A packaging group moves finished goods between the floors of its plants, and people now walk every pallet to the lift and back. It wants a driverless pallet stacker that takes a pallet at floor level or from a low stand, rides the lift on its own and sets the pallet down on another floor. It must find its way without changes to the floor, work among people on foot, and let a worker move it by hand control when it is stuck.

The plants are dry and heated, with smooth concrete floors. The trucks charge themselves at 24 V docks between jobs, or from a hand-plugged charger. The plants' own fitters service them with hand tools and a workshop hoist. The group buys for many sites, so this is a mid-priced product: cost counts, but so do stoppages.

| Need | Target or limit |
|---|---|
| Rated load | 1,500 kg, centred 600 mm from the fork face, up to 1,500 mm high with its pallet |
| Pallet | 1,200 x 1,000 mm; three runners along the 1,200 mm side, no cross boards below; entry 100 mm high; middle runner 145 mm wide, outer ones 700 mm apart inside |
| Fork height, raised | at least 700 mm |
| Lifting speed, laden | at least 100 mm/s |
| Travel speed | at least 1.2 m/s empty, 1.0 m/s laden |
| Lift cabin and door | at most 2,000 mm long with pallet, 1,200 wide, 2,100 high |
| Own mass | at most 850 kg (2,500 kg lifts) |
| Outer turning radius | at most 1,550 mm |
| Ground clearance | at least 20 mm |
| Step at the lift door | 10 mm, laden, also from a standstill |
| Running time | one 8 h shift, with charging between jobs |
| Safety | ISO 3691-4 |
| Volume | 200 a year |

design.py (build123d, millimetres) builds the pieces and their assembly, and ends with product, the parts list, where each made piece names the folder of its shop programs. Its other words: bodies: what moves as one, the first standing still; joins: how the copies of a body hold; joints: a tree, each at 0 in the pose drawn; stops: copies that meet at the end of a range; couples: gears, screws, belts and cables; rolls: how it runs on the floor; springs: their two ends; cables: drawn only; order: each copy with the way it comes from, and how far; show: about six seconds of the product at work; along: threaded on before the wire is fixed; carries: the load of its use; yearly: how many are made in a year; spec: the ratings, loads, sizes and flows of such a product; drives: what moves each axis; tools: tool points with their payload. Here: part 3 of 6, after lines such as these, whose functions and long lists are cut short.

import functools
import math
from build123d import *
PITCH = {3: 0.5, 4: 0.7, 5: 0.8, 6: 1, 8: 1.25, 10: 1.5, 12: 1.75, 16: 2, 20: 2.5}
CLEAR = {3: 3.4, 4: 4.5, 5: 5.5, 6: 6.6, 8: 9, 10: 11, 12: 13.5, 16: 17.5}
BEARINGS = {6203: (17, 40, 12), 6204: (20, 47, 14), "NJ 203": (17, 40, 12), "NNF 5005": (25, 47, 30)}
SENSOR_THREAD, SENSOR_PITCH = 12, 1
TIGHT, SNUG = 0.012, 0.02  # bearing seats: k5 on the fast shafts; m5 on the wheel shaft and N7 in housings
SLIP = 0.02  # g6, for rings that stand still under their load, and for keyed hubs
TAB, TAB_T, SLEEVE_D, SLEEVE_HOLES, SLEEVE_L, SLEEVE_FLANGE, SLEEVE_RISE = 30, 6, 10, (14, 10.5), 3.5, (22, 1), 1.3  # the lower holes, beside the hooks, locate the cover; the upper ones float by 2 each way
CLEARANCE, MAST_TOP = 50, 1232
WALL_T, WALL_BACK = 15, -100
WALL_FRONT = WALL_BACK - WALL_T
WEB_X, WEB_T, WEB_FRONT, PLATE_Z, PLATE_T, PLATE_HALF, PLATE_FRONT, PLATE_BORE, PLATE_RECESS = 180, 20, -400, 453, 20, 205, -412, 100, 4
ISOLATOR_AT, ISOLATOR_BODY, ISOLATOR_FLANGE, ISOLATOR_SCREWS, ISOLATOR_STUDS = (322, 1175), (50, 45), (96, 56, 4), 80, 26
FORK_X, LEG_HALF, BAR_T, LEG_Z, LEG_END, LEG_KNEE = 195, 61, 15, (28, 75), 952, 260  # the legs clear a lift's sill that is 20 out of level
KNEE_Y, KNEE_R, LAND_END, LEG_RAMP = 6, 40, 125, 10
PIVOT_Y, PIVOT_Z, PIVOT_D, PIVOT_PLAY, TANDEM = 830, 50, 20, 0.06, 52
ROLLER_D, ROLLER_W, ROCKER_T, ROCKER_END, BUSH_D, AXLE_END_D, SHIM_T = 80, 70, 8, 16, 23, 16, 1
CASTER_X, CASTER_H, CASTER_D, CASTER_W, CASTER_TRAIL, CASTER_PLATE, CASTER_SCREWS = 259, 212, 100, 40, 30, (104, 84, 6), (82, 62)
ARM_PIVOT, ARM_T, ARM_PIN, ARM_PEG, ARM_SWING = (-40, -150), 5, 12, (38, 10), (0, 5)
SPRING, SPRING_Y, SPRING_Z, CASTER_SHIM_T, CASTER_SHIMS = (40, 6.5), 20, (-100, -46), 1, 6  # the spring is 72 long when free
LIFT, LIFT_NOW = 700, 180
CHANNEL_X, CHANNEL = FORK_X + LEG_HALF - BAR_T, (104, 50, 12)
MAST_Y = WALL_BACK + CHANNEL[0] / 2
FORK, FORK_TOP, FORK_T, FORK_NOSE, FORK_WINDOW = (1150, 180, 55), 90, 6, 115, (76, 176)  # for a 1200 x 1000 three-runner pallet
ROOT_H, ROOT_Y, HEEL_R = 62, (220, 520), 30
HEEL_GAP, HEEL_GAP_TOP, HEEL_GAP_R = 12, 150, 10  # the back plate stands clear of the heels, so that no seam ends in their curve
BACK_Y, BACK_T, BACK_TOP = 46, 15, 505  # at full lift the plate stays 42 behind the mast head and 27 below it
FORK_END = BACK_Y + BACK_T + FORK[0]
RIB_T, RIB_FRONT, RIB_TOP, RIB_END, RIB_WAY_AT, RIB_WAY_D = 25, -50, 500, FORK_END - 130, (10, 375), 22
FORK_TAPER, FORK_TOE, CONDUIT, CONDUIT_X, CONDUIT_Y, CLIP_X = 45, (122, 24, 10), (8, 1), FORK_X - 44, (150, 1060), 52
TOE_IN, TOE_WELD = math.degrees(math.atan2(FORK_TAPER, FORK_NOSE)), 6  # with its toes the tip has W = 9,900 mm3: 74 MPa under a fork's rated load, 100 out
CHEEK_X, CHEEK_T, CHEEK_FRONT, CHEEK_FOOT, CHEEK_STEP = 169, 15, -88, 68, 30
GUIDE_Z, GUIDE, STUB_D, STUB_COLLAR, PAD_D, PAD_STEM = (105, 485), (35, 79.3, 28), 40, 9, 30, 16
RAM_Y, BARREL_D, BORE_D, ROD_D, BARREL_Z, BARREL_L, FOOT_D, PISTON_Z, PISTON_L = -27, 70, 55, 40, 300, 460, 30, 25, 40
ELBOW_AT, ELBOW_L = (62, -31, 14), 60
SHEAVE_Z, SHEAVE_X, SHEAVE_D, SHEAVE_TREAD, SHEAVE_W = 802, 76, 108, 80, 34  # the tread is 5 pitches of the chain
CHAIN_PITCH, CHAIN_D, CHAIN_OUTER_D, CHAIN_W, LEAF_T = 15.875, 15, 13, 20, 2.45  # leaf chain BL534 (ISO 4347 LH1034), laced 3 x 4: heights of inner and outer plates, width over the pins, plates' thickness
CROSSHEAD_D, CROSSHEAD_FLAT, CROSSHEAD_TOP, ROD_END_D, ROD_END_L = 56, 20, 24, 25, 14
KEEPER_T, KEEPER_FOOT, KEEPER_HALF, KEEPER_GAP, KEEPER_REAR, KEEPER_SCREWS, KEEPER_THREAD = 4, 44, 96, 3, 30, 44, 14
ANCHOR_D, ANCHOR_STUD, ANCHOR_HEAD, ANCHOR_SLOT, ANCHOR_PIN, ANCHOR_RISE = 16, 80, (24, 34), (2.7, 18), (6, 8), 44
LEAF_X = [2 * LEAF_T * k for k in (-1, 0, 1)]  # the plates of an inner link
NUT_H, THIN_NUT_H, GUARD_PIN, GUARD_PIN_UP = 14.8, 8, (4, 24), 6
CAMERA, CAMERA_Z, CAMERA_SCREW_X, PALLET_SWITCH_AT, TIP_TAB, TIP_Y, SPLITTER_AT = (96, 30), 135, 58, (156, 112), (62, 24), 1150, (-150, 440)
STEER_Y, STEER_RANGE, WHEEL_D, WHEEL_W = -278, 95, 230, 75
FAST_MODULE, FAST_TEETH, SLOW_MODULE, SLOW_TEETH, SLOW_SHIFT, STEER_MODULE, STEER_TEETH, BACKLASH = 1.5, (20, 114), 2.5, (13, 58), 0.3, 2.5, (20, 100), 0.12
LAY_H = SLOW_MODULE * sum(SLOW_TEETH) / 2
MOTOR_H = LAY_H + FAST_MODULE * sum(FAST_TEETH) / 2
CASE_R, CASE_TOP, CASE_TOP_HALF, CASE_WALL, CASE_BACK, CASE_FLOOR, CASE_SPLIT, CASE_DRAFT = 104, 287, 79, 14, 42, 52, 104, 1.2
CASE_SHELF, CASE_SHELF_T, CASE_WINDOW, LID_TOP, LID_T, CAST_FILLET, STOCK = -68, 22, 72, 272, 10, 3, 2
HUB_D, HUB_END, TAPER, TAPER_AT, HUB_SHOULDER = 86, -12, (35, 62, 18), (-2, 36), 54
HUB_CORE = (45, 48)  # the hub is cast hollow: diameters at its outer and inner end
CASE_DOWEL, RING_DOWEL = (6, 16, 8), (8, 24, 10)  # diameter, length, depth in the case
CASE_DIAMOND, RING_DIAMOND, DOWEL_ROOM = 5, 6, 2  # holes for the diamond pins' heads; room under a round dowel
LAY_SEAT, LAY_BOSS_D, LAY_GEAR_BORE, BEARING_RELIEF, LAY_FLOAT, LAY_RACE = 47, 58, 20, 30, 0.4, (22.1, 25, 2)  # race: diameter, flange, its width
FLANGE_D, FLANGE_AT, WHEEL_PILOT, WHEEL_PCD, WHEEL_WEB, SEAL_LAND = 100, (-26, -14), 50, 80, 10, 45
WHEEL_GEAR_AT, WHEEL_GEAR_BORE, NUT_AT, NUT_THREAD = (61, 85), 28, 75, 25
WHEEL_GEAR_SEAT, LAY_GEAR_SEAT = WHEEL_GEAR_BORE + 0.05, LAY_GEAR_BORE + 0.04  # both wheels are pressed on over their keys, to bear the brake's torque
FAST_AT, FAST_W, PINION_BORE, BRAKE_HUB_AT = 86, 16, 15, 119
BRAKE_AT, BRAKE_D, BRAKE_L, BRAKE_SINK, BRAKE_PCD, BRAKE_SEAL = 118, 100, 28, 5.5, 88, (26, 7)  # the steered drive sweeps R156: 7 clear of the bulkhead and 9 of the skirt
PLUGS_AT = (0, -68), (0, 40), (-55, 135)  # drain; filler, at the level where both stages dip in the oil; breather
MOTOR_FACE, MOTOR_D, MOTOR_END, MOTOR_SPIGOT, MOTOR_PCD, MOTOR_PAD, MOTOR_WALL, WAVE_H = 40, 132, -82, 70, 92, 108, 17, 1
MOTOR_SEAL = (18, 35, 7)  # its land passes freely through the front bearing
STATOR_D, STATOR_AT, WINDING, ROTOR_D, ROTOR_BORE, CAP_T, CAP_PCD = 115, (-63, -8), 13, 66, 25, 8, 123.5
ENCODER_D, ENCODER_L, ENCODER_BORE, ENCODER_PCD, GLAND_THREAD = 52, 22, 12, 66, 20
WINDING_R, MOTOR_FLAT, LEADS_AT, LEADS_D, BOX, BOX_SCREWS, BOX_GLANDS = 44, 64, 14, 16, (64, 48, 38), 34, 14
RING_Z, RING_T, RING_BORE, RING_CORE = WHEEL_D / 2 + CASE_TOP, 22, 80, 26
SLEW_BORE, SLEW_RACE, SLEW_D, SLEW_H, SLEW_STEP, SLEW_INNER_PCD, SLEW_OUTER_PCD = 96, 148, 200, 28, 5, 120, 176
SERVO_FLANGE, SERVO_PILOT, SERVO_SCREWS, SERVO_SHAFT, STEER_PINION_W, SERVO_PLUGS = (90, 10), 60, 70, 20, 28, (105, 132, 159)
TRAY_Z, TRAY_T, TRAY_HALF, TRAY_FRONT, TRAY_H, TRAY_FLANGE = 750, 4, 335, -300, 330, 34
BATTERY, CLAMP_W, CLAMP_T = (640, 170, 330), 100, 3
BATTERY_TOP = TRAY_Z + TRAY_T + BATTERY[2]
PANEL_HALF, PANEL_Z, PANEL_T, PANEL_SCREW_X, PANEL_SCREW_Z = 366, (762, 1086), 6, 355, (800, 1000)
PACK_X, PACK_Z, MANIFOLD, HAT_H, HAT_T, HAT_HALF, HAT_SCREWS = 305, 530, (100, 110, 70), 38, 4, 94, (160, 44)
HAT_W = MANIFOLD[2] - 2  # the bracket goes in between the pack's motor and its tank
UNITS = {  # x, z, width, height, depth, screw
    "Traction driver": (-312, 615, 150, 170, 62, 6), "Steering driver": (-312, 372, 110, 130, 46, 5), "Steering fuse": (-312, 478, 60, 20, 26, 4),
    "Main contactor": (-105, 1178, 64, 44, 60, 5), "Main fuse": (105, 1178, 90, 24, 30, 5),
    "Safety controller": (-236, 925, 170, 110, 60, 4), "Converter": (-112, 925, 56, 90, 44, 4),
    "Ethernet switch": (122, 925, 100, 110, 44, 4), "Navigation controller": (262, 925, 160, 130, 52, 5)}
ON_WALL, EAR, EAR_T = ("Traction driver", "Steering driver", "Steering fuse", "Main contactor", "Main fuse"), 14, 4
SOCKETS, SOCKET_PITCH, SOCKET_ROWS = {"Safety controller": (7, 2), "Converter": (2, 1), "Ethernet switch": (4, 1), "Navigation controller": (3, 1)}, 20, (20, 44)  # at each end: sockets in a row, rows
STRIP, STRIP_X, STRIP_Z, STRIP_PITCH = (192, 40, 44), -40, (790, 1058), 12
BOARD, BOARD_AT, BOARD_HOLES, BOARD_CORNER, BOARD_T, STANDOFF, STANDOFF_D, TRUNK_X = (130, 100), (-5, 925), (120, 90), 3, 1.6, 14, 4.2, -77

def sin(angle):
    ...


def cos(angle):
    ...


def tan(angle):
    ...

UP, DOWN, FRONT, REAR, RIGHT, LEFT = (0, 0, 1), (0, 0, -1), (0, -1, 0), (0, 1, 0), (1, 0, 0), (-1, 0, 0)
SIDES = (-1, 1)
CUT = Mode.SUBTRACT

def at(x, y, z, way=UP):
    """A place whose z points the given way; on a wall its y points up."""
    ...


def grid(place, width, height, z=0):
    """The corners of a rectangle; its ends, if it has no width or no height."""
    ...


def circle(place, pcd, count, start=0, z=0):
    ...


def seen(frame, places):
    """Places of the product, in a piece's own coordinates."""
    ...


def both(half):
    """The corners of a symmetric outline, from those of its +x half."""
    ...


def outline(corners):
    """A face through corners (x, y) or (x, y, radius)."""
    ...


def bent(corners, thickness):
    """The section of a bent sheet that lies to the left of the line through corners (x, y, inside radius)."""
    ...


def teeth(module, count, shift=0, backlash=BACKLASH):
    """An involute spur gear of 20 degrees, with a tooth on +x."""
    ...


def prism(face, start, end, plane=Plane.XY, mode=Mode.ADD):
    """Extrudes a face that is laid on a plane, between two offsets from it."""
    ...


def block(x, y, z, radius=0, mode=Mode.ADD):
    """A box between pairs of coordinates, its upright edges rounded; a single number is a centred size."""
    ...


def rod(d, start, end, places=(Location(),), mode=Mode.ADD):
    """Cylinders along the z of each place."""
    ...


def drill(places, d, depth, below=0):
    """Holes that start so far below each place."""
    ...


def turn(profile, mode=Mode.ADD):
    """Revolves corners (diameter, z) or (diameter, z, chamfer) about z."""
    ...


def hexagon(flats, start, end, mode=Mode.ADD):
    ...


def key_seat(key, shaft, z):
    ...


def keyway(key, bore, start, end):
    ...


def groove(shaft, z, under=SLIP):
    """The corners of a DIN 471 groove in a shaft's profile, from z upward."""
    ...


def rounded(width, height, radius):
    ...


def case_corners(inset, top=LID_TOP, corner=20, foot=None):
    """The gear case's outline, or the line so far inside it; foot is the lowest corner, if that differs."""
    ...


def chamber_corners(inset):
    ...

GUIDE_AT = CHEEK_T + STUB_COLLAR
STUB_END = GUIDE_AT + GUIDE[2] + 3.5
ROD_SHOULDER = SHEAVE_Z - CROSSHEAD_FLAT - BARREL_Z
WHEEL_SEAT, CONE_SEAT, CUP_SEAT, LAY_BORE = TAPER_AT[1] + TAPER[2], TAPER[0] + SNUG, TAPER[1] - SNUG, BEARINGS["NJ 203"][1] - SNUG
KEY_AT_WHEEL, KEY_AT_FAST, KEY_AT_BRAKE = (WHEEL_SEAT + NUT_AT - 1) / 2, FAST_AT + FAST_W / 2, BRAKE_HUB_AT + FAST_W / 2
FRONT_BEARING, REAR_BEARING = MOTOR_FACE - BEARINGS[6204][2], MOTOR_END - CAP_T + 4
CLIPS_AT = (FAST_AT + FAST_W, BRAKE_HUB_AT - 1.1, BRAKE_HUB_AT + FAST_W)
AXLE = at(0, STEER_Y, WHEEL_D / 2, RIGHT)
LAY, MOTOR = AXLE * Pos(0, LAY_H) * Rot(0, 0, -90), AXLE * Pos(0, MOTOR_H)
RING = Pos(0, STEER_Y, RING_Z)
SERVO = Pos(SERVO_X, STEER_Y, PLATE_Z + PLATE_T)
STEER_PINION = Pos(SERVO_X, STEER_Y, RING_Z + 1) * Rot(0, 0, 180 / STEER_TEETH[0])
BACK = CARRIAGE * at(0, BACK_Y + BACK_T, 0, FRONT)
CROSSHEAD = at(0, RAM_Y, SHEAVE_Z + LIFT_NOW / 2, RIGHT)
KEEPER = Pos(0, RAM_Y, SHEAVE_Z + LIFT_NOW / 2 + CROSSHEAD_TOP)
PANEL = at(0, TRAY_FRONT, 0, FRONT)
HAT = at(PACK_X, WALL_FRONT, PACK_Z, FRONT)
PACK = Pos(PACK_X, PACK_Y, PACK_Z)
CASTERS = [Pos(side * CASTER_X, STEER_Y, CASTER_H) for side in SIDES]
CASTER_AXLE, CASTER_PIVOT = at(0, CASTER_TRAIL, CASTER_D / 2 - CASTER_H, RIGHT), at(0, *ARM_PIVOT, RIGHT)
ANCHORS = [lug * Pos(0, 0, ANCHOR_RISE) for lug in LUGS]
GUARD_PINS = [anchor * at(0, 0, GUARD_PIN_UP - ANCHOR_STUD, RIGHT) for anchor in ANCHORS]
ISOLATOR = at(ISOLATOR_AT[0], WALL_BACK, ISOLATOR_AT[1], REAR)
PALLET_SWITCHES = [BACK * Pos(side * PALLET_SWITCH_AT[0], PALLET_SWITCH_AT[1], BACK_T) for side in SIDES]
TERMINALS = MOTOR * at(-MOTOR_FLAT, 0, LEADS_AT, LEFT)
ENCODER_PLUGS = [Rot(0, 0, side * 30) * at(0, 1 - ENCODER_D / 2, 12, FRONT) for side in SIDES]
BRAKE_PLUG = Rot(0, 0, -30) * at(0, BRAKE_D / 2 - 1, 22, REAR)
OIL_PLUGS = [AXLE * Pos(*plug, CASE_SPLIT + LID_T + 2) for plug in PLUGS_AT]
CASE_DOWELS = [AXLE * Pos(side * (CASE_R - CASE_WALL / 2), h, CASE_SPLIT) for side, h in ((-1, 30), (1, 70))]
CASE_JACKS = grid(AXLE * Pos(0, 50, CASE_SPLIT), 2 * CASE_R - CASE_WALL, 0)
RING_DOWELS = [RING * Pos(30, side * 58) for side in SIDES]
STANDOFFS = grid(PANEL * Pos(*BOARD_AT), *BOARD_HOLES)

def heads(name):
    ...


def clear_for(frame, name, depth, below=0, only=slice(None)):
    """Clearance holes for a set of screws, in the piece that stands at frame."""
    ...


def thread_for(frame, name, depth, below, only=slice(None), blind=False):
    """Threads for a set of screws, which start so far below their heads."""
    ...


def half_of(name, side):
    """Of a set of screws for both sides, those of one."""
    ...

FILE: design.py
@functools.cache
def make_load_roller():
    (_, seat, width), end = BEARINGS[6204], ROLLER_W / 2
    half = [(38, end - width), (seat - SNUG, end - width), (seat - SNUG, end, 0.5), (ROLLER_D, end, 3)]
    with BuildPart() as roller:
        turn(half + [(p[0], -p[1], *p[2:]) for p in half[::-1]])
    return roller.part


@functools.cache
def make_caster_plate():
    width, length, thickness = CASTER_PLATE
    with BuildPart() as plate:
        block(width, length, (-thickness, 0), 8)
        turn([(0, -thickness), (70, -thickness), (70, -16), (24, -16), (24, -28), (34, -28), (34, -32), (0, -32)])
        clear_for(CASTERS[0], "Caster screw", thickness, only=half_of("Caster screw", -1))
    return plate.part


@functools.cache
def make_caster_shim():
    with BuildPart() as shim:
        block(*CASTER_PLATE[:2], (0, CASTER_SHIM_T), 8)
        clear_for(CASTERS[0], "Caster screw", CASTER_SHIM_T, CASTER_PLATE[2], half_of("Caster screw", -1))
    return shim.part


def arm_peg(angle):
    """Where the peg of a caster's arm stands, seen from the side; it runs in a slot of the fork."""
    return Vector(*ARM_PIVOT) + Vector(*ARM_PEG).rotate(Axis.Z, angle)


@functools.cache
def make_caster_fork():
    (y, z), head, inner = ARM_PIVOT, SPRING_Z[1], CASTER_W / 2 + 3 + ARM_T
    with BuildPart() as fork:
        turn([(24.2, -16.1), (68, -16.1), (68, head), (0, head), (0, -34), (36, -34), (36, -27.9), (24.2, -27.9)])
        block(2 * (inner + 6), (y - 16, SPRING_Y + 22), (head, head + 6))
        for side in SIDES:
            prism(outline([(y - 16, head), (y - 16, z - 16, 14), (y + 54, z - 8, 10), (y + 54, z + 30, 20), (y + 30, z + 50, 20), (y + 30, head)]), *sorted((side * inner, side * (inner + 6))), Plane.YZ)
        with BuildSketch(Plane.YZ):
            SlotArc(Edge.make_three_point_arc(*(arm_peg(angle) for angle in (ARM_SWING[0], sum(ARM_SWING) / 2, ARM_SWING[1]))), 10.1)
        extrude(amount=inner + 6, both=True, mode=CUT)
        rod(ARM_PIN, -inner, inner, [CASTER_PIVOT])
    return fork.part


@functools.cache
def make_caster_arm():
    """Swings in the fork and carries the wheel; the spring stands on its bridge."""
    (y, z), seat, low, inner = ARM_PIVOT, SPRING_Z[0], CASTER_D / 2 - CASTER_H, CASTER_W / 2 + 2
    with BuildPart() as arm:
        block(2 * inner, (SPRING_Y - 22, SPRING_Y + 22), (seat - 6, seat))
        for side in SIDES:
            prism(outline([(y - 14, z - 14, 12), (CASTER_TRAIL + 16, low - 16, 12), (SPRING_Y + 22, seat), (SPRING_Y - 22, seat), (y - 14, z + 10, 12)]), *sorted((side * inner, side * (inner + ARM_T))), Plane.YZ)
            rod(10, side * inner, side * (inner + ARM_T + 7), [at(0, *tuple(arm_peg(0))[:2], RIGHT)])
            rod(ARM_PIN + 8, side * inner, side * (inner + ARM_T + 0.9), [CASTER_PIVOT])
        rod(15, -inner, inner, [CASTER_AXLE])
        rod(ARM_PIN + 0.1, -CASTER_W, CASTER_W, [CASTER_PIVOT], CUT)
    return arm.part


@functools.cache
def make_caster_wheel():
    half = [(15.1, CASTER_W / 2 + 1.8), (30, CASTER_W / 2 + 1.8), (36, CASTER_W / 2 - 5), (70, CASTER_W / 2 - 5), (74, CASTER_W / 2), (CASTER_D, CASTER_W / 2, 4)]
    with BuildPart() as wheel:
        turn(half + [(p[0], -p[1], *p[2:]) for p in half[::-1]])
    return wheel.part


# Carriage with forks, drawn lowered
@functools.cache
def make_back_plate():
    half = FORK_X + FORK[1] / 2
    with BuildPart() as plate:
        prism(outline(both([(half, FORK_TOP), (half, BACK_TOP, 5)])), 0, BACK_T)
        for x in RIB_X:
            block((x - HEEL_GAP, x + RIB_T + HEEL_GAP), (0, HEEL_GAP_TOP), (0, BACK_T), HEEL_GAP_R, CUT)  # notches round the heels
        block(CAMERA[0] + 1, (CAMERA_Z - CAMERA[1] / 2 - 0.5, CAMERA_Z + CAMERA[1] / 2 + 0.5), (0, BACK_T), 4, CUT)
        drill(seen(BACK, PALLET_SWITCHES), SENSOR_THREAD, BACK_T)
        thread_for(BACK, "Camera screw", BACK_T, 3)
        thread_for(BACK, "Splitter screw", BACK_T, EAR_T)
        thread_for(BACK, "Clip screw", BACK_T, 2)
    return plate.part


@functools.cache
def make_fork_blade():
    """Welded in flush between its ribs; beyond them it lies on the toes."""
    half = FORK[1] / 2
    with BuildPart() as blade:
        prism(outline(both([(half - RIB_T, BACK_Y), (half - RIB_T, RIB_END), (half, RIB_END), (half, FORK_END - FORK_NOSE, 40), (half - FORK_TAPER, FORK_END, 25)])), 0, FORK_T)
        block(FORK_WINDOW[0], (PIVOT_Y - FORK_WINDOW[1] / 2, PIVOT_Y + FORK_WINDOW[1] / 2), (0, FORK_T), 10, CUT)
    return blade.part


@functools.cache
def make_fork_rib():
    """One side of a fork, in one piece with its rounded heel. Its end is bevelled below for the toe's weld."""
    root, low, toe = FORK_TOP - ROOT_H, FORK_TOP - FORK[2], FORK_TOP - FORK_T - FORK_TOE[1]
    with BuildPart() as rib:
        prism(outline([(RIB_FRONT, root, 40), (ROOT_Y[0], root), (ROOT_Y[1], low), (RIB_END - 160, low, 200), (RIB_END - TOE_WELD, toe), (RIB_END, toe + TOE_WELD), (RIB_END, FORK_TOP),
                       (BACK_Y, FORK_TOP, HEEL_R), (BACK_Y, RIB_TOP), (BACK_Y - 35, RIB_TOP, 15), (RIB_FRONT, 340, 100)]), 0, RIB_T)
        drill([Pos(*RIB_WAY_AT, RIB_T)], RIB_WAY_D, RIB_T)
    return rib.part


@functools.cache
def make_fork_toe(edge, mitred=True):
    """Carries a rib on to the fork's tip, leads it into the pallet and shields the tip's sensor. Its mitred root butts on the rib's end, and is welded to it below and on both flanks."""
    (length, root, tip), back = FORK_TOE, -RIB_T / 2 * tan(TOE_IN) - 1
    with BuildPart() as toe:
        prism(outline([(back, 0), (back, -root), (length / 2, -root, 60), (length, -tip, 6), (length, 0)]), -RIB_T / 2, RIB_T / 2)
        if mitred:
            split(bisect_by=Plane((0, 0, 0), z_dir=(cos(TOE_IN), 0, edge * sin(TOE_IN))), keep=Keep.TOP)
    return toe.part


@functools.cache
def make_conduit():
    """Keeps the tip sensor's cable up under the blade."""
    with BuildPart() as conduit:
        rod(CONDUIT[0], *CONDUIT_Y)
        rod(CONDUIT[0] - 2 * CONDUIT[1], *CONDUIT_Y, mode=CUT)
    return conduit.part


@functools.cache
def make_roller_plate():
    """Only its crown, deep inside the mast, comes up to the mast head."""
    top = MAST_TOP - LIFT
    with BuildPart() as plate:
        prism(outline([(CHEEK_FRONT, CHEEK_FOOT, 10), (-12, CHEEK_FOOT, 5), (KNEE_Y - 2, FORK_TOP - FORK_T, 10), (BACK_Y, FORK_TOP + 5),
                       (BACK_Y, top - CHEEK_STEP), (0, top - CHEEK_STEP, 10), (-35, top, 10), (CHEEK_FRONT, top, 10)]), 0, CHEEK_T)
        drill([Pos(MAST_Y, z, CHEEK_T) for z in GUIDE_Z], STUB_D + 0.3, CHEEK_T)
    return plate.part


@functools.cache
def make_stub_axle():
    d = GUIDE[0]
    with BuildPart() as stub:
        turn([(0, 3), (STUB_D, 3, 1), (STUB_D, CHEEK_T), (48, CHEEK_T), (48, GUIDE_AT, 0.5), (d - SLIP, GUIDE_AT), *groove(d, GUIDE_AT + GUIDE[2]), (d - SLIP, STUB_END, 0.5), (PAD_STEM, STUB_END, 0.5), (PAD_STEM, STUB_END - 12), (0, STUB_END - 12)])
    return stub.part


@functools.cache
def make_thrust_pad():
    """Lies loose in the stub axle, shut in by the mast's web; the shim under it sets the side play."""
    face = CHANNEL_X - CHANNEL[2] - CHEEK_X - 0.3
    with BuildPart() as pad:
        turn([(0, STUB_END - 9), (PAD_STEM - 0.1, STUB_END - 9, 0.8), (PAD_STEM - 0.1, STUB_END + SHIM_T), (PAD_D, STUB_END + SHIM_T), (PAD_D, face, 0.8), (0, face)])
    return pad.part


@functools.cache
def make_guide_roller():
    with BuildPart() as roller:
        turn([(52.4, 0), (GUIDE[1], 0, 2), (GUIDE[1], GUIDE[2], 2), (52.4, GUIDE[2])])
    return roller.part


@functools.cache
def make_tip_tab():
    with BuildPart() as tab:
        prism(outline(both([(TIP_TAB[0] / 2 - 15, -TIP_TAB[1] / 2, 8), (TIP_TAB[0] / 2, TIP_TAB[1] / 2)])), -TAB_T, 0)
        drill([Location()], SENSOR_THREAD, TAB_T)
    return tab.part


# Lift cylinder and chain gear
@functools.cache
def make_barrel():
    gland, port, reach = PISTON_Z + PISTON_L + LIFT / 2, at(0, 0, ELBOW_AT[2], (*ELBOW_AT[:2], 0)), math.hypot(*ELBOW_AT[:2])
    with BuildPart() as barrel:
        turn([(0, -14), (FOOT_D, -14, 1), (FOOT_D, 0), (BARREL_D, 0, 1), (BARREL_D, BARREL_L, 3), (ROD_D + 0.1, BARREL_L), (ROD_D + 0.1, gland), (BORE_D, gland), (BORE_D, PISTON_Z), (20, PISTON_Z), (20, 8), (0, 8)])
        rod(22, BARREL_D / 2 - 3, reach + 11, [port])  # hose-burst valve, G3/8
        rod(20, 0, ELBOW_L, [Pos(*ELBOW_AT)])  # swivel elbow and the hose's ferrule
        rod(8, 0, reach + 4, [port], CUT)
        rod(7, 0, ELBOW_L, [Pos(*ELBOW_AT)], CUT)
    return barrel.part


@functools.cache
def make_piston_rod():
    with BuildPart() as piston:
        turn([(0, PISTON_Z), (BORE_D - 0.1, PISTON_Z, 1), (BORE_D - 0.1, PISTON_Z + PISTON_L, 1), (ROD_D, PISTON_Z + PISTON_L), (ROD_D, ROD_SHOULDER, 1), (ROD_END_D - 0.05, ROD_SHOULDER), (ROD_END_D - 0.05, ROD_SHOULDER + ROD_END_L - 1, 1), (0, ROD_SHOULDER + ROD_END_L - 1)])
        drill([Pos(0, 0, ROD_SHOULDER + ROD_END_L)], 10, 24)
    return piston.part


@functools.cache
def make_crosshead():
    (d, _, width), face, end = BEARINGS["NNF 5005"], SHEAVE_X - SHEAVE_W / 2, SHEAVE_X + SHEAVE_W / 2
    half = [(CROSSHEAD_D, face - 4, 1), (32, face - 4), (32, end - width), (d - SLIP, end - width), *groove(d, end), (d - SLIP, end + 4, 1), (0, end + 4)]
    with BuildPart() as crosshead:
        turn([(p[0], -p[1], *p[2:]) for p in half[::-1]] + half)
        block(CROSSHEAD_D, (-CROSSHEAD_D, -CROSSHEAD_FLAT), (-ROD_D / 2 - 2, ROD_D / 2 + 2), mode=CUT)
        block(CROSSHEAD_D, (CROSSHEAD_TOP, CROSSHEAD_D), (-face, face), mode=CUT)
        drill([at(0, -CROSSHEAD_FLAT, 0, FRONT)], ROD_END_D, ROD_END_L)
        clear_for(CROSSHEAD, "Crosshead screw", 2 * CROSSHEAD_FLAT)
        thread_for(CROSSHEAD, "Keeper screw", KEEPER_THREAD, KEEPER_T, blind=True)
    return crosshead.part


@functools.cache
def make_chain_keeper():
    """Lies close over both sheaves, so that a slack chain stays between their flanges; its front edge, close to the bulkhead, keeps the crosshead from turning."""
    t, rise = KEEPER_T, SHEAVE_D / 2 + KEEPER_GAP - CROSSHEAD_TOP
    half = [(KEEPER_FOOT + t, 0, t), (KEEPER_FOOT + t, rise, t), (KEEPER_HALF, rise)]
    with BuildPart() as keeper:
        prism(bent([(-p[0], *p[1:]) for p in half[::-1]] + half, t), -KEEPER_REAR, RAM_Y - WALL_BACK - KEEPER_GAP, Plane.XZ)
        rod(18, 0, t, mode=CUT)
        clear_for(KEEPER, "Keeper screw", t)
    return keeper.part


@functools.cache
def make_sheave():
    (_, outside, width), w = BEARINGS["NNF 5005"], SHEAVE_W
    with BuildPart() as sheave:
        turn([(42, 0, 0.5), (SHEAVE_D, 0, 1), (SHEAVE_D, 5, 1), (SHEAVE_TREAD, 5), (SHEAVE_TREAD, w - 5), (SHEAVE_D, w - 5, 1), (SHEAVE_D, w, 1), (outside - SNUG, w, 0.5), (outside - SNUG, w - width), (42, w - width)])
    return sheave.part


@functools.cache
def make_chain_anchor():
    """A stud with a comb for the three plates of the chain's inner end link. Beside the pin it has 177 mm2: 277 MPa when the chain breaks."""
    d, length = ANCHOR_HEAD
    with BuildPart() as anchor:
        turn([(0, -ANCHOR_STUD), (ANCHOR_D, -ANCHOR_STUD, 1.5), (ANCHOR_D, -5), (13, -5), (13, 0), (d, 0, 1), (d, length, 1), (0, length)])
        for x in LEAF_X:
            block((x - ANCHOR_SLOT[0] / 2, x + ANCHOR_SLOT[0] / 2), d, (length - ANCHOR_SLOT[1], length), mode=CUT)
        rod(ANCHOR_PIN[0], -d, d, [at(0, 0, length - ANCHOR_PIN[1], RIGHT)], CUT)
        rod(GUARD_PIN[0], -d, d, seen(ANCHORS[0], GUARD_PINS[:1]), CUT)
    return anchor.part


@functools.cache
def make_chain_end():
    """The last two links of a leaf chain, upright over the anchor's pin."""
    with BuildPart() as end:
        for k in range(-3, 4):
            height, middle = (CHAIN_OUTER_D, 1.5 * CHAIN_PITCH) if k % 2 else (CHAIN_D, CHAIN_PITCH / 2)
            prism(Pos(0, middle) * rounded(height, CHAIN_PITCH + height, height / 2), (k - 0.5) * LEAF_T, (k + 0.5) * LEAF_T, Plane.YZ)
        rod(ANCHOR_PIN[0], -CHAIN_W / 2, CHAIN_W / 2, [at(0, 0, k * CHAIN_PITCH, RIGHT) for k in (1, 2)])
        rod(ANCHOR_PIN[0], -CHAIN_W / 2, CHAIN_W / 2, [at(0, 0, 0, RIGHT)], CUT)
    return end.part


# Steered drive
def drafted(corners, start, end):
    """A cast body between two heights, narrowing from start toward end; corners is a function of the inset."""
    return Solid.make_loft([(Pos(0, 0, z) * outline(corners(abs(z - start) * tan(CASE_DRAFT)))).outer_wire() for z in (start, end)], True)


def boss(d, foot, top, place=Location()):
    """A cast boss of that diameter at its top, with draft and a fillet at its foot."""
    height = abs(top - foot)
    wide = d / 2 + height * tan(2 * CASE_DRAFT)
    section = outline([(0, -1), (wide + CAST_FILLET, -1), (wide + CAST_FILLET, 0), (wide, 0, CAST_FILLET), (d / 2, height), (0, height)])
    add(place * at(0, 0, foot, UP if top > foot else DOWN) * Solid.revolve(Plane.XZ.location * section, 360, Axis.Z))


LAY_AXIS, MOTOR_AXIS = Pos(0, LAY_H), Pos(0, MOTOR_H)


@functools.cache
def make_gear_case(machined=True):
    shelf = lambda less: both([(CASE_TOP_HALF - 5 - less, CASE_TOP - CASE_SHELF_T - 3 + less, 4), (CASE_TOP_HALF - 5 - less, CASE_TOP + 4 - less, 4)])
    pocket, lay_top = drafted(chamber_corners, CASE_SPLIT + STOCK, CASE_FLOOR), LAY_SEAT + BEARINGS["NJ 203"][2]
    with BuildPart() as case:
        add(drafted(lambda less: case_corners(less, CASE_TOP + 5.5, 8), CASE_SPLIT + STOCK, CASE_BACK))
        add(drafted(shelf, CASE_BACK, CASE_SHELF))
        add(pocket.fillet(CAST_FILLET, pocket.edges().group_by(Axis.Z)[0]), mode=CUT)
        boss(HUB_D, CASE_BACK, HUB_END - STOCK)
        boss(MOTOR_PAD, CASE_BACK, MOTOR_FACE - STOCK, MOTOR_AXIS)
        boss(HUB_D - 8, CASE_FLOOR, WHEEL_SEAT + STOCK)
        boss(LAY_BOSS_D, CASE_FLOOR, lay_top + STOCK, LAY_AXIS)
        turn([(0, HUB_END - STOCK), (HUB_CORE[0], HUB_END - STOCK), (HUB_CORE[1], WHEEL_SEAT + STOCK), (0, WHEEL_SEAT + STOCK)], CUT)
        if not machined:
            return case.part
        block(400, (CASE_TOP, 400), (-100, 200), mode=CUT)
        block(400, 800, (CASE_SPLIT, 200), mode=CUT)
        for d, start, end, axis in ((HUB_D + 2, HUB_END - STOCK, HUB_END, Location()), (HUB_D + 2, WHEEL_SEAT, WHEEL_SEAT + STOCK, Location()),
                                    (LAY_BOSS_D + 4, lay_top, lay_top + STOCK, LAY_AXIS), (MOTOR_PAD + 8, MOTOR_FACE - STOCK, MOTOR_FACE, MOTOR_AXIS)):
            rod(d, start, end, [axis], CUT)
        turn([(0, HUB_END), (CUP_SEAT, HUB_END), (CUP_SEAT, TAPER_AT[0] + TAPER[2]), (HUB_SHOULDER, TAPER_AT[0] + TAPER[2]), (HUB_SHOULDER, TAPER_AT[1]), (CUP_SEAT, TAPER_AT[1]), (CUP_SEAT, CASE_SPLIT), (0, CASE_SPLIT)], CUT)
        rod(LAY_BORE, LAY_SEAT, CASE_SPLIT, [LAY_AXIS], CUT)
        rod(BEARING_RELIEF, LAY_SEAT - 1, LAY_SEAT, [LAY_AXIS], CUT)
        rod(MOTOR_SPIGOT, MOTOR_FACE, CASE_FLOOR, [MOTOR_AXIS], CUT)
        rod(16, 0, STOCK, seen(AXLE, heads("Motor screw")), CUT)
        clear_for(AXLE, "Motor screw", CASE_FLOOR - MOTOR_FACE)
        thread_for(AXLE, "Case screw", 14, LID_T - STOCK, blind=True)
        drill(seen(AXLE, CASE_DOWELS), CASE_DOWEL[0], CASE_DOWEL[2] + DOWEL_ROOM)
        drill([at(0, CASE_TOP, 0, REAR)], CASE_WINDOW, CASE_SHELF_T + 6)
        thread_for(AXLE, "Ring screw", 18, RING_T + SLEW_H - 11)
        drill(seen(AXLE, heads("Ring screw")), 10 - PITCH[10], RING_CORE, RING_T + SLEW_H - 11)
        drill(seen(AXLE, RING_DOWELS), RING_DOWEL[0], RING_DOWEL[2] + DOWEL_ROOM)
    return case.part


@functools.cache
def make_gear_cover(machined=True):
    """Its joint face, like the motor's, is closed with liquid flange sealant; no screw hole reaches the oil. Two threads jack it off its dowels."""
    top, width = CASE_SPLIT + LID_T, BEARINGS["NJ 203"][2] + LAY_FLOAT
    with BuildPart() as cover:
        add(drafted(case_corners, CASE_SPLIT - STOCK, top))
        boss(LAY_BOSS_D - 4, top, CASE_SPLIT + width + 6, LAY_AXIS)
        boss(BRAKE_D + 4, top, BRAKE_AT + STOCK, MOTOR_AXIS)
        for plug in PLUGS_AT:
            boss(26, top, top + 2 + STOCK, Pos(*plug))
        if not machined:
            return cover.part
        block(400, 800, (CASE_SPLIT - STOCK, CASE_SPLIT), mode=CUT)
        rod(BRAKE_D + 10, BRAKE_AT, BRAKE_AT + STOCK, [MOTOR_AXIS], CUT)
        rod(36, 0, STOCK, seen(AXLE, OIL_PLUGS), CUT)
        rod(LAY_BORE, CASE_SPLIT, CASE_SPLIT + width, [LAY_AXIS], CUT)
        rod(BEARING_RELIEF, CASE_SPLIT, CASE_SPLIT + width + 1, [LAY_AXIS], CUT)
        rod(BRAKE_SEAL[0], BRAKE_AT - BRAKE_SEAL[1] - 1, BRAKE_AT, [MOTOR_AXIS], CUT)
        rod(22, CASE_SPLIT, BRAKE_AT, [MOTOR_AXIS], CUT)
        rod(16, 0, STOCK, seen(AXLE, heads("Case screw")), CUT)
        clear_for(AXLE, "Case screw", LID_T)
        for d, place in zip((CASE_DOWEL[0], CASE_DIAMOND), seen(AXLE, CASE_DOWELS)):
            rod(d, 0, LID_T, [place], CUT)
        rod(6, 0, LID_T, seen(AXLE, CASE_JACKS), CUT)
        thread_for(AXLE, "Brake screw", 8.5, BRAKE_L - BRAKE_SINK, blind=True)
        drill(seen(AXLE, OIL_PLUGS), 12, LID_T + 2)
    return cover.part


@functools.cache
def make_wheel_shaft():
    face, back = FLANGE_AT
    with BuildPart() as shaft:
        turn([(0, face - 8), (WHEEL_PILOT - 0.05, face - 8, 1), (WHEEL_PILOT - 0.05, face), (FLANGE_D, face, 1), (FLANGE_D, back, 1), (SEAL_LAND, back), (SEAL_LAND, TAPER_AT[0], 1), (CONE_SEAT, TAPER_AT[0]), (CONE_SEAT, WHEEL_SEAT - 1, 1),
              (WHEEL_GEAR_SEAT, WHEEL_SEAT - 1), (WHEEL_GEAR_SEAT, NUT_AT - 0.5, 0.5), (NUT_THREAD - 2.4, NUT_AT - 0.5), (NUT_THREAD - 2.4, NUT_AT + 2), (NUT_THREAD, NUT_AT + 2), (NUT_THREAD, WHEEL_GEAR_AT[1], 1), (0, WHEEL_GEAR_AT[1])])
        thread_for(AXLE, "Wheel screw", back - face, WHEEL_WEB)
        key_seat("wheel", WHEEL_GEAR_BORE, KEY_AT_WHEEL)
    return shaft.part


@functools.cache
def make_wheel_spacer():
    """Stands between the cones; faced to suit each case, it sets the bearings while the nut is drawn tight."""
    length = TAPER_AT[1] - TAPER_AT[0] - TAPER[2]
    with BuildPart() as spacer:
        turn([(TAPER[0] + 0.2, 0, 0.5), (42, 0, 0.5), (42, length, 0.5), (TAPER[0] + 0.2, length, 0.5)])
    return spacer.part


def tip_d(module, count, shift=0):
    return module * (count + 2 + 2 * shift)


@functools.cache
def make_wheel_gear():
    (start, end), tip = WHEEL_GEAR_AT, tip_d(SLOW_MODULE, SLOW_TEETH[1], -SLOW_SHIFT)
    with BuildPart() as gear:
        prism(teeth(SLOW_MODULE, SLOW_TEETH[1], -SLOW_SHIFT), start, end)
        rod(44, WHEEL_SEAT, start)
        turn([(0, WHEEL_SEAT), (WHEEL_GEAR_BORE + 1, WHEEL_SEAT), (WHEEL_GEAR_BORE, WHEEL_SEAT + 0.5), (WHEEL_GEAR_BORE, NUT_AT), (tip - 34, NUT_AT), (tip - 34, end), (0, end)], CUT)
        keyway("wheel", WHEEL_GEAR_BORE, WHEEL_SEAT, NUT_AT)
    return gear.part


@functools.cache
def make_layshaft():
    d, _, width = BEARINGS["NJ 203"]
    with BuildPart() as shaft:
        turn([(0, LAY_SEAT), (d + TIGHT, LAY_SEAT, 0.5), (d + TIGHT, LAY_SEAT + width), (23, LAY_SEAT + width), (23, FAST_AT), (LAY_GEAR_SEAT, FAST_AT), (LAY_GEAR_SEAT, FAST_AT + FAST_W, 0.5), (d + TIGHT, FAST_AT + FAST_W), (d + TIGHT, CASE_SPLIT + width, 0.5), (0, CASE_SPLIT + width)])
        prism(teeth(SLOW_MODULE, SLOW_TEETH[0], SLOW_SHIFT), WHEEL_GEAR_AT[0] - 1, FAST_AT)
        key_seat("lay", LAY_GEAR_BORE, KEY_AT_FAST)
    return shaft.part


@functools.cache
def make_lay_race():
    """The loose inner ring of a roller bearing; its flange lies at the top."""
    (bore, _, width), (race, flange, rib) = BEARINGS["NJ 203"], LAY_RACE
    with BuildPart() as ring:
        turn([(bore, 0, 0.3), (race, 0, 0.8), (race, width - rib), (flange, width - rib), (flange, width), (bore, width, 0.3)])
    return ring.part


@functools.cache
def make_lay_bearing():
    """The outer ring with its rollers."""
    (_, outside, width), (race, flange, rib) = BEARINGS["NJ 203"], LAY_RACE
    with BuildPart() as ring:
        turn([(flange + 4, 0), (outside, 0, 0.5), (outside, width, 0.5), (flange + 4, width), (flange + 4, width - rib), (race + 0.04, width - rib), (race + 0.04, rib), (flange + 4, rib)])
    return ring.part


def keyed_gear(module, count, width, bore, key):
    prism(teeth(module, count), 0, width)
    turn([(0, 0), (bore + 1, 0), (bore, 0.5), (bore, width - 0.5), (bore + 1, width), (0, width)], CUT)
    keyway(key, bore, 0, width)


@functools.cache
def make_lay_gear():
    with BuildPart() as gear:
        keyed_gear(FAST_MODULE, FAST_TEETH[1], FAST_W, LAY_GEAR_BORE, "lay")
    return gear.part


@functools.cache
def make_motor_pinion():
    """Also the toothed hub of the brake."""
    with BuildPart() as pinion:
        keyed_gear(FAST_MODULE, FAST_TEETH[0], FAST_W, PINION_BORE, "motor")
    return pinion.part


@functools.cache
def make_steering_pinion():
    with BuildPart() as pinion:
        keyed_gear(STEER_MODULE, STEER_TEETH[0], STEER_PINION_W, SERVO_SHAFT, "steer")
    return pinion.part

@functools.cache
def make_ring_gear():
    tip = tip_d(STEER_MODULE, STEER_TEETH[1])
    with BuildPart() as gear:
        turn([(RING_BORE, 0, 1), (tip + 1, 0), (tip + 1, RING_T), (SLEW_BORE - 0.04, RING_T), (SLEW_BORE - 0.04, RING_T + 3, 0.5), (RING_BORE, RING_T + 3, 1)])
        clear_for(RING, "Ring screw", RING_T, SLEW_H - 11)
        thread_for(RING, "Steering dog", RING_T, 0)
        for d, place in zip((RING_DOWEL[0], RING_DIAMOND), seen(RING, RING_DOWELS)):
            rod(d, 0, RING_T, [place], CUT)
        prism(teeth(STEER_MODULE, STEER_TEETH[1]), -1, RING_T + 4, mode=Mode.INTERSECT)
    return gear.part


@functools.cache
def make_rotor_shaft():
    (rear, _, width), front, end, (start, stop) = BEARINGS[6203], BEARINGS[6204][0], MOTOR_END - CAP_T - ENCODER_L + 4, STATOR_AT
    with BuildPart() as shaft:
        turn([(0, end), (ENCODER_BORE - 0.04, end, 0.5), (ENCODER_BORE - 0.04, REAR_BEARING - 1), (rear + TIGHT, REAR_BEARING - 1, 0.5), (rear + TIGHT, REAR_BEARING + width), (22, REAR_BEARING + width), (22, start),
              (ROTOR_BORE - 0.05, start, 0.5), (ROTOR_BORE - 0.05, stop), (30, stop), (30, stop + 6, 0.5), (26, stop + 6), (26, FRONT_BEARING), (front + TIGHT, FRONT_BEARING), (front + TIGHT, MOTOR_FACE + 1, 0.5),
              (MOTOR_SEAL[0], MOTOR_FACE + 1), (MOTOR_SEAL[0], FAST_AT, 0.3), (PINION_BORE - SLIP, FAST_AT),
              *(corner for z in CLIPS_AT for corner in groove(PINION_BORE, z)), (PINION_BORE - SLIP, CLIPS_AT[-1] + 4, 0.5), (0, CLIPS_AT[-1] + 4)])
        key_seat("motor", PINION_BORE, KEY_AT_FAST)
        key_seat("motor", PINION_BORE, KEY_AT_BRAKE)
    return shaft.part


@functools.cache
def make_motor_housing():
    seat, nose_end = BEARINGS[6204][1] - SNUG, MOTOR_FACE + 10
    with BuildPart() as housing:
        turn([(STATOR_D, MOTOR_END, 0.5), (MOTOR_D, MOTOR_END, 0.5), (MOTOR_D, MOTOR_FACE, 1), (MOTOR_SPIGOT - 0.04, MOTOR_FACE), (MOTOR_SPIGOT - 0.04, nose_end, 1), (MOTOR_SEAL[1], nose_end, 0.5), (MOTOR_SEAL[1], nose_end - MOTOR_SEAL[2]), (32, nose_end - MOTOR_SEAL[2]),
              (32, MOTOR_FACE), (seat, MOTOR_FACE), (seat, MOTOR_FACE - MOTOR_WALL, 1), (STATOR_D - 5, MOTOR_FACE - MOTOR_WALL), (STATOR_D - 5, STATOR_AT[1]), (STATOR_D, STATOR_AT[1])])
        block((-MOTOR_D, -MOTOR_FLAT), MOTOR_D, (LEADS_AT - BOX[1] / 2 - 1, MOTOR_FACE), mode=CUT)
        drill(seen(MOTOR, [TERMINALS]), LEADS_D, 12)  # the winding's own leads come out here, from the free room beside it
        thread_for(MOTOR, "Terminal box screw", 9.5, 3, slice(1))
        thread_for(MOTOR, "Terminal box screw", 9, 3, slice(1, 2), blind=True)
        thread_for(MOTOR, "Motor screw", 11.5, CASE_FLOOR - STOCK - MOTOR_FACE, blind=True)
        thread_for(MOTOR, "Motor cap screw", 10, CAP_T, blind=True)
    return housing.part


BOX_ENTRIES = [at(-BOX[0] / 2, k * BOX_GLANDS, 20, LEFT) for k in (1, 0, -1)]


@functools.cache
def make_terminal_box():
    width, length, height = BOX
    with BuildPart() as box:
        block(28, length, (0, 2))
        block(width, length, (2, height), 5)
        rod(12, 0, 10, BOX_ENTRIES)
        rod(LEADS_D, 0, 10, mode=CUT)
        rod(8, 0, height, seen(TERMINALS, heads("Terminal box screw")), CUT)
        clear_for(TERMINALS, "Terminal box screw", 3)
    return box.part


@functools.cache
def make_motor_cap():
    """The rear bearing floats in it: the outer ring slides, and stands between a wave washer and its own balls."""
    seat, width, outer = BEARINGS[6203][1] + SLIP, BEARINGS[6203][2], MOTOR_END - CAP_T
    with BuildPart() as cap:
        turn([(28, outer), (MOTOR_D, outer, 1), (MOTOR_D, MOTOR_END, 0.5), (STATOR_D - 0.1, MOTOR_END), (STATOR_D - 0.1, MOTOR_END + 3, 0.5), (52, MOTOR_END + 3), (52, REAR_BEARING + width, 0.5), (seat, REAR_BEARING + width, 0.5), (seat, REAR_BEARING - WAVE_H), (28, REAR_BEARING - WAVE_H)])
        clear_for(MOTOR, "Motor cap screw", CAP_T)
        thread_for(MOTOR, "Encoder screw", CAP_T + 3, 2)
    return cap.part


@functools.cache
def make_stator():
    (start, end), bore = STATOR_AT, ROTOR_D + 2
    with BuildPart() as stator:
        turn([(bore, start), (bore + 6, start), (bore + 6, start - WINDING, 3), (STATOR_D - 10, start - WINDING, 3), (STATOR_D - 10, start), (STATOR_D - 0.06, start), (STATOR_D - 0.06, end),
              (STATOR_D - 10, end), (STATOR_D - 10, end + WINDING, 3), (bore + 6, end + WINDING, 3), (bore + 6, end), (bore, end)])
    return stator.part


@functools.cache
def make_encoder():
    with BuildPart() as encoder:
        turn([(20.4, 0), (ENCODER_D, 0), (ENCODER_D, ENCODER_L, 2), (0, ENCODER_L), (0, ENCODER_L - 3), (20.4, ENCODER_L - 3)])
        block(ENCODER_PCD + 10, 14, (0, 2), 4)
        rod(20.4, 0, 2, mode=CUT)
        drill(circle(Location(), ENCODER_PCD, 2, 0, 2), CLEAR[3], 2)
        socket(ENCODER_PLUGS, 10, 9)
    return encoder.part


@functools.cache
def make_brake():
    with BuildPart() as brake:
        turn([(38, 0), (BRAKE_D, 0), (BRAKE_D, 3), (38, 3)])
        turn([(38, 11), (BRAKE_D, 11), (BRAKE_D, 15), (BRAKE_D - 3, 15), (BRAKE_D - 3, 16), (BRAKE_D, 16), (BRAKE_D, BRAKE_L, 1), (38, BRAKE_L)])
        rod(9, 3, 11, circle(Location(), BRAKE_PCD, 3, 90))
        for d, depth in ((CLEAR[5], BRAKE_L), (9.5, BRAKE_SINK)):
            drill(circle(Location(), BRAKE_PCD, 3, 90, BRAKE_L), d, depth)
        socket([BRAKE_PLUG], 8, 8)
    return brake.part


@functools.cache
def make_brake_disc():
    with BuildPart() as disc:
        rod(72, 3.2, 10.8)
        prism(teeth(FAST_MODULE, FAST_TEETH[0], 0.16, 0), 0, 12, mode=CUT)
    return disc.part


@functools.cache
def make_drive_wheel():
    half, face = WHEEL_W / 2, FLANGE_AT[0]
    with BuildPart() as wheel:
        turn([(WHEEL_PILOT, face - WHEEL_WEB), (170, face - WHEEL_WEB), (172, -half), (WHEEL_D, -half, 5), (WHEEL_D, half, 5), (166, half), (162, face, 5), (WHEEL_PILOT, face, 0.5)])
        clear_for(AXLE, "Wheel screw", WHEEL_WEB)
    return wheel.part


@functools.cache
def make_taper_cone():
    bore, _, width = TAPER
    with BuildPart() as cone:
        turn([(bore, 0, 0.5), (53, 0), (47, width), (bore, width, 0.5)])
    return cone.part


@functools.cache
def make_taper_cup():
    _, outside, width = TAPER
    with BuildPart() as cup:
        turn([(52.2, 3), (outside, 3, 0.3), (outside, width, 0.5), (47.2, width)])
    return cup.part


@functools.cache
def make_lock_nut():
    with BuildPart() as nut:  # KMK 5, with its locking insert
        turn([(NUT_THREAD, 0), (38, 0, 1), (38, 9, 1), (NUT_THREAD, 9)])
        with PolarLocations(19, 4):
            Box(4, 5, 18, mode=CUT)
    return nut.part


@functools.cache
def make_slewing_inner():
    with BuildPart() as ring:
        turn([(SLEW_BORE, 0, 1), (SLEW_RACE - 0.2, 0), (SLEW_RACE - 0.2, 12), (SLEW_RACE + 8, 16), (SLEW_RACE - 0.2, 20), (SLEW_RACE - 0.2, SLEW_H), (SLEW_BORE, SLEW_H, 1)])
        rod(17.5, 0, 11, seen(RING * Pos(0, 0, RING_T), heads("Ring screw")), CUT)
        clear_for(RING * Pos(0, 0, RING_T), "Ring screw", SLEW_H)
    return ring.part


@functools.cache
def make_slewing_outer():
    with BuildPart() as ring:
        turn([(SLEW_RACE, SLEW_STEP), (SLEW_D, SLEW_STEP, 1), (SLEW_D, SLEW_STEP + SLEW_H, 1), (SLEW_RACE, SLEW_STEP + SLEW_H), (SLEW_RACE, 20.1), (SLEW_RACE + 8.4, 16), (SLEW_RACE, 11.9)])
        thread_for(RING * Pos(0, 0, RING_T), "Slewing screw", SLEW_H, PLATE_T - PLATE_RECESS)
    return ring.part


SERVO_DROP = SERVO.position.Z - STEER_PINION.position.Z


@functools.cache
def make_servo():
    size, thickness = SERVO_FLANGE
    with BuildPart() as servo:
        block(size, size, (0, thickness), 8)
        turn([(0, -24), (SERVO_PILOT - 6, -24), (SERVO_PILOT - 6, -8), (SERVO_PILOT - 0.04, -8, 1), (SERVO_PILOT - 0.04, 0), (80, 0), (80, 84, 2), (0, 84)])
        block(60, 60, (84, 174), 8)
        rod(54, 174, 192)
        rod(30.1, -24, 20, mode=CUT)
        clear_for(SERVO, "Servo screw", thickness)
        socket([at(-30, 0, z, LEFT) for z in SERVO_PLUGS], 16, 14)
    return servo.part


@functools.cache
def make_servo_output():
    with BuildPart() as shaft:
        turn([(0, 0.5), (SERVO_SHAFT, 0.5, 0.5), (SERVO_SHAFT, STEER_PINION_W), (30, STEER_PINION_W), (30, SERVO_DROP + 19.9), (0, SERVO_DROP + 19.9)])
        key_seat("steer", SERVO_SHAFT, STEER_PINION_W / 2)
        rod(6, 0, 18, mode=CUT)
    return shaft.part


@functools.cache
def make_gland(cable):
    with BuildPart() as gland:
        rod(GLAND_THREAD, -8, 0)
        hexagon(24, 0, 4)
        turn([(0, 4), (24, 4), (24, 24, 3), (0, 24)])
        rod(cable + 0.2, -8, 24, mode=CUT)
    return gland.part


@functools.cache
def make_oil_plug():
    with BuildPart() as plug:
        turn([(0, -10), (12, -10, 0.6), (12, 0), (17, 0), (17, 3, 0.5), (0, 3)])
        hexagon(6, -4, 3, CUT)
    return plug.part


@functools.cache
def make_breather():
    with BuildPart() as breather:
        turn([(0, -10), (12, -10, 0.6), (12, 8), (16, 8), (16, 14, 2), (0, 14)])
        hexagon(17, 0, 6)
    return breather.part


# Battery, power pack and electrics
BATTERY_PLACE = Pos(0, WALL_FRONT - BATTERY[1] / 2, TRAY_Z + TRAY_T)
PLUG, PLUG_NOSE, PLUG_CATCH, PLUG_POLES = (55, 25, 80), (47, 17, 26), 0.4, 28  # keyed two-pole housings SB175; mated, they overlap by the nose
PLUGS = {"main": Pos(124, -32, BATTERY[2] + 20), **{name: at(244, y, BATTERY[2] + PLUG[1] / 2, RIGHT) for name, y in (("dock", 50), ("hand", -22))}}  # the charge plugs lie flat, under the deck frame
SIGNALS = {name: Pos(x, y, BATTERY[2]) for name, x, y in (("data", -190, -55), ("interlock", -256, -65), ("dock pilot", 125, 18), ("hand pilot", 95, 10))}
GRIPS = (400, 110, 30)
VALVES, VALVE_L = [at(x, 0, 14, FRONT) for x in (22, -22)], 60


def plug_nose(plane, play=0, mode=Mode.ADD):
    width, height, length = (size + play for size in PLUG_NOSE)
    prism(rounded(width, height, 2), -length, 0, plane, mode)
    prism(rounded(width - 10, height + 2 * PLUG_CATCH, 0), 4 - length, 7 + 2 * play - length, plane, mode)


@functools.cache
def make_battery_plug():
    with BuildPart() as plug:
        block(*PLUG[:2], (0, PLUG[2] - PLUG_NOSE[2]), 3)
        plug_nose(Plane.XY)
    return plug.part


@functools.cache
def make_battery():
    width, depth, height = BATTERY
    with BuildPart() as battery:
        block(width, depth, (0, height))
        fillet(battery.edges(), 6)
        for place in PLUGS.values():
            prism(rounded(*PLUG[:2], 3), -PLUG[2], 0, Plane(place))
            plug_nose(Plane(place), 0.1, CUT)
        socket(SIGNALS.values(), 12, 8)
        for side in SIDES:
            prism(Pos(side * GRIPS[0] / 2, height - 70) * rounded(*GRIPS[1:], 10), depth / 2 - 25, depth / 2, Plane.XZ, CUT)
        thread_for(BATTERY_PLACE, "Battery screw", 14, CLAMP_T)
    return battery.part


@functools.cache
def make_isolator():
    """Its body goes through the bulkhead; the knob is worked from outside, beside the mast."""
    (d, length), (width, height, thickness) = ISOLATOR_BODY, ISOLATOR_FLANGE
    with BuildPart() as isolator:
        block(width, height, (0, thickness), 8)
        rod(d, -WALL_T - length, 0)
        rod(14, -14, 0, grid(Pos(0, 0, -WALL_T - length), 0, ISOLATOR_STUDS))
        clear_for(ISOLATOR, "Isolator screw", thickness)
        turn([(0, -12.1), (18.2, -12.1), (18.2, -7.9), (12.2, -7.9), (12.2, thickness), (0, thickness)], CUT)
    return isolator.part


@functools.cache
def make_isolator_knob():
    foot = ISOLATOR_FLANGE[2]
    with BuildPart() as knob:
        turn([(0, -12), (18, -12), (18, -8), (12, -8), (12, foot), (46, foot), (46, foot + 10, 2), (0, foot + 10)])
        block(12, 46, (foot + 10, foot + 28), 5)
        rod(7, -6, 6, [at(0, 10, foot + 20, RIGHT)], CUT)  # for a padlock
    return knob.part


@functools.cache
def make_battery_clamp():
    depth = BATTERY[1]
    with BuildPart() as clamp:
        prism(bent([(-depth, -40), (-depth, 0, CLAMP_T), (0, 0, CLAMP_T), (0, 46)], CLAMP_T), -CLAMP_W / 2, CLAMP_W / 2, Plane.YZ)
        for name in ("Battery clamp screw", "Battery screw"):
            clear_for(Pos(0, WALL_FRONT, BATTERY_TOP), name, CLAMP_T)
    return clamp.part


@functools.cache
def make_pack_bracket():
    half = MANIFOLD[0] / 2
    with BuildPart() as hat:
        prism(bent([(-HAT_HALF, 0), (-half, 0, HAT_T), (-half, HAT_H - HAT_T, HAT_T), (half, HAT_H - HAT_T, HAT_T), (half, 0, HAT_T), (HAT_HALF, 0)], HAT_T), -HAT_W / 2, HAT_W / 2, Plane.XZ)
        clear_for(HAT, "Pack screw", HAT_T)
        clear_for(HAT, "Pack bracket screw", HAT_T)
    return hat.part


@functools.cache
def make_power_pack():
    """Motor with its contactor above, valve block in the middle, tank below."""
    width, depth, height = MANIFOLD
    with BuildPart() as pack:
        block(width, depth, (-height / 2, height / 2), 3)
        turn([(0, height / 2), (114, height / 2), (114, 200, 6), (0, 200)])
        block(130, (-95, 60), (-250, -height / 2), 20)
        rod(30, -height / 2, -height / 2 + 22, [Pos(-35, -76)])
        rod(44, 50, 104, [at(0, 0, 130, FRONT)])
        rod(32, depth / 2, depth / 2 + VALVE_L, VALVES)  # proportional lowering valve, and in line with it the holding valve, shut without current
        rod(22, width / 2, width / 2 + 18, [at(0, 0, 20, LEFT)])  # pressure port, G3/8
        rod(12, 104, 116, [at(0, 0, 130, FRONT)])
        rod(12, 50, 70, [at(0, 0, 175, FRONT)])
        thread_for(PACK, "Pack screw", 20, HAT_T)
    return pack.part


@functools.cache
def make_electrical_plate():
    with BuildPart() as plate:
        block(2 * PANEL_HALF, (PANEL_Z[0], PANEL_Z[1]), (0, PANEL_T), 8)
        clear_for(PANEL, "Panel screw", PANEL_T)
        thread_for(PANEL, "Strip screw", PANEL_T, 2)
        for name in UNITS:
            if name not in ON_WALL:
                thread_for(PANEL, f"{name} screw", PANEL_T, EAR_T)
        rod(STANDOFF_D, 0, PANEL_T, seen(PANEL, STANDOFFS), CUT)
    return plate.part


STUDS = {  # terminals on the units' fronts
    "Traction driver": {"plus": (-50, 60), "minus": (-15, 60), "U": (40, 60), "V": (40, 40), "W": (40, 20), "brake": (50, -5), "encoder": (50, -30), "bus": (10, -60), "stop": (45, -60)},
    "Steering driver": {"plus": (-35, 40), "minus": (-15, 10), "motor": (30, 40), "encoder": (30, 10), "bus": (5, 40), "stop": (30, -20)}, "Steering fuse": {"in": (-20, 0), "out": (20, 0)},
    "Main contactor": {"out": (-20, 0), "in": (20, 0), "coil": (0, -14)}, "Main fuse": {"out": (-32, 0), "in": (32, 0), "logic": (0, 0)}}


def sockets(name, end):
    """The sockets at the upper or the lower end of a unit on the electrical plate, row by row from the left; a strip has them along one edge."""
    (count, rows), pitch, height = ((STRIP[0] // STRIP_PITCH, 1), STRIP_PITCH, STRIP[1]) if name == "Strip" else (SOCKETS[name], SOCKET_PITCH, UNITS[name][3])
    return [at(pitch * (k - (count - 1) / 2), end * height / 2, depth, (0, end, 0)) for depth in SOCKET_ROWS[:rows] for k in range(count)]
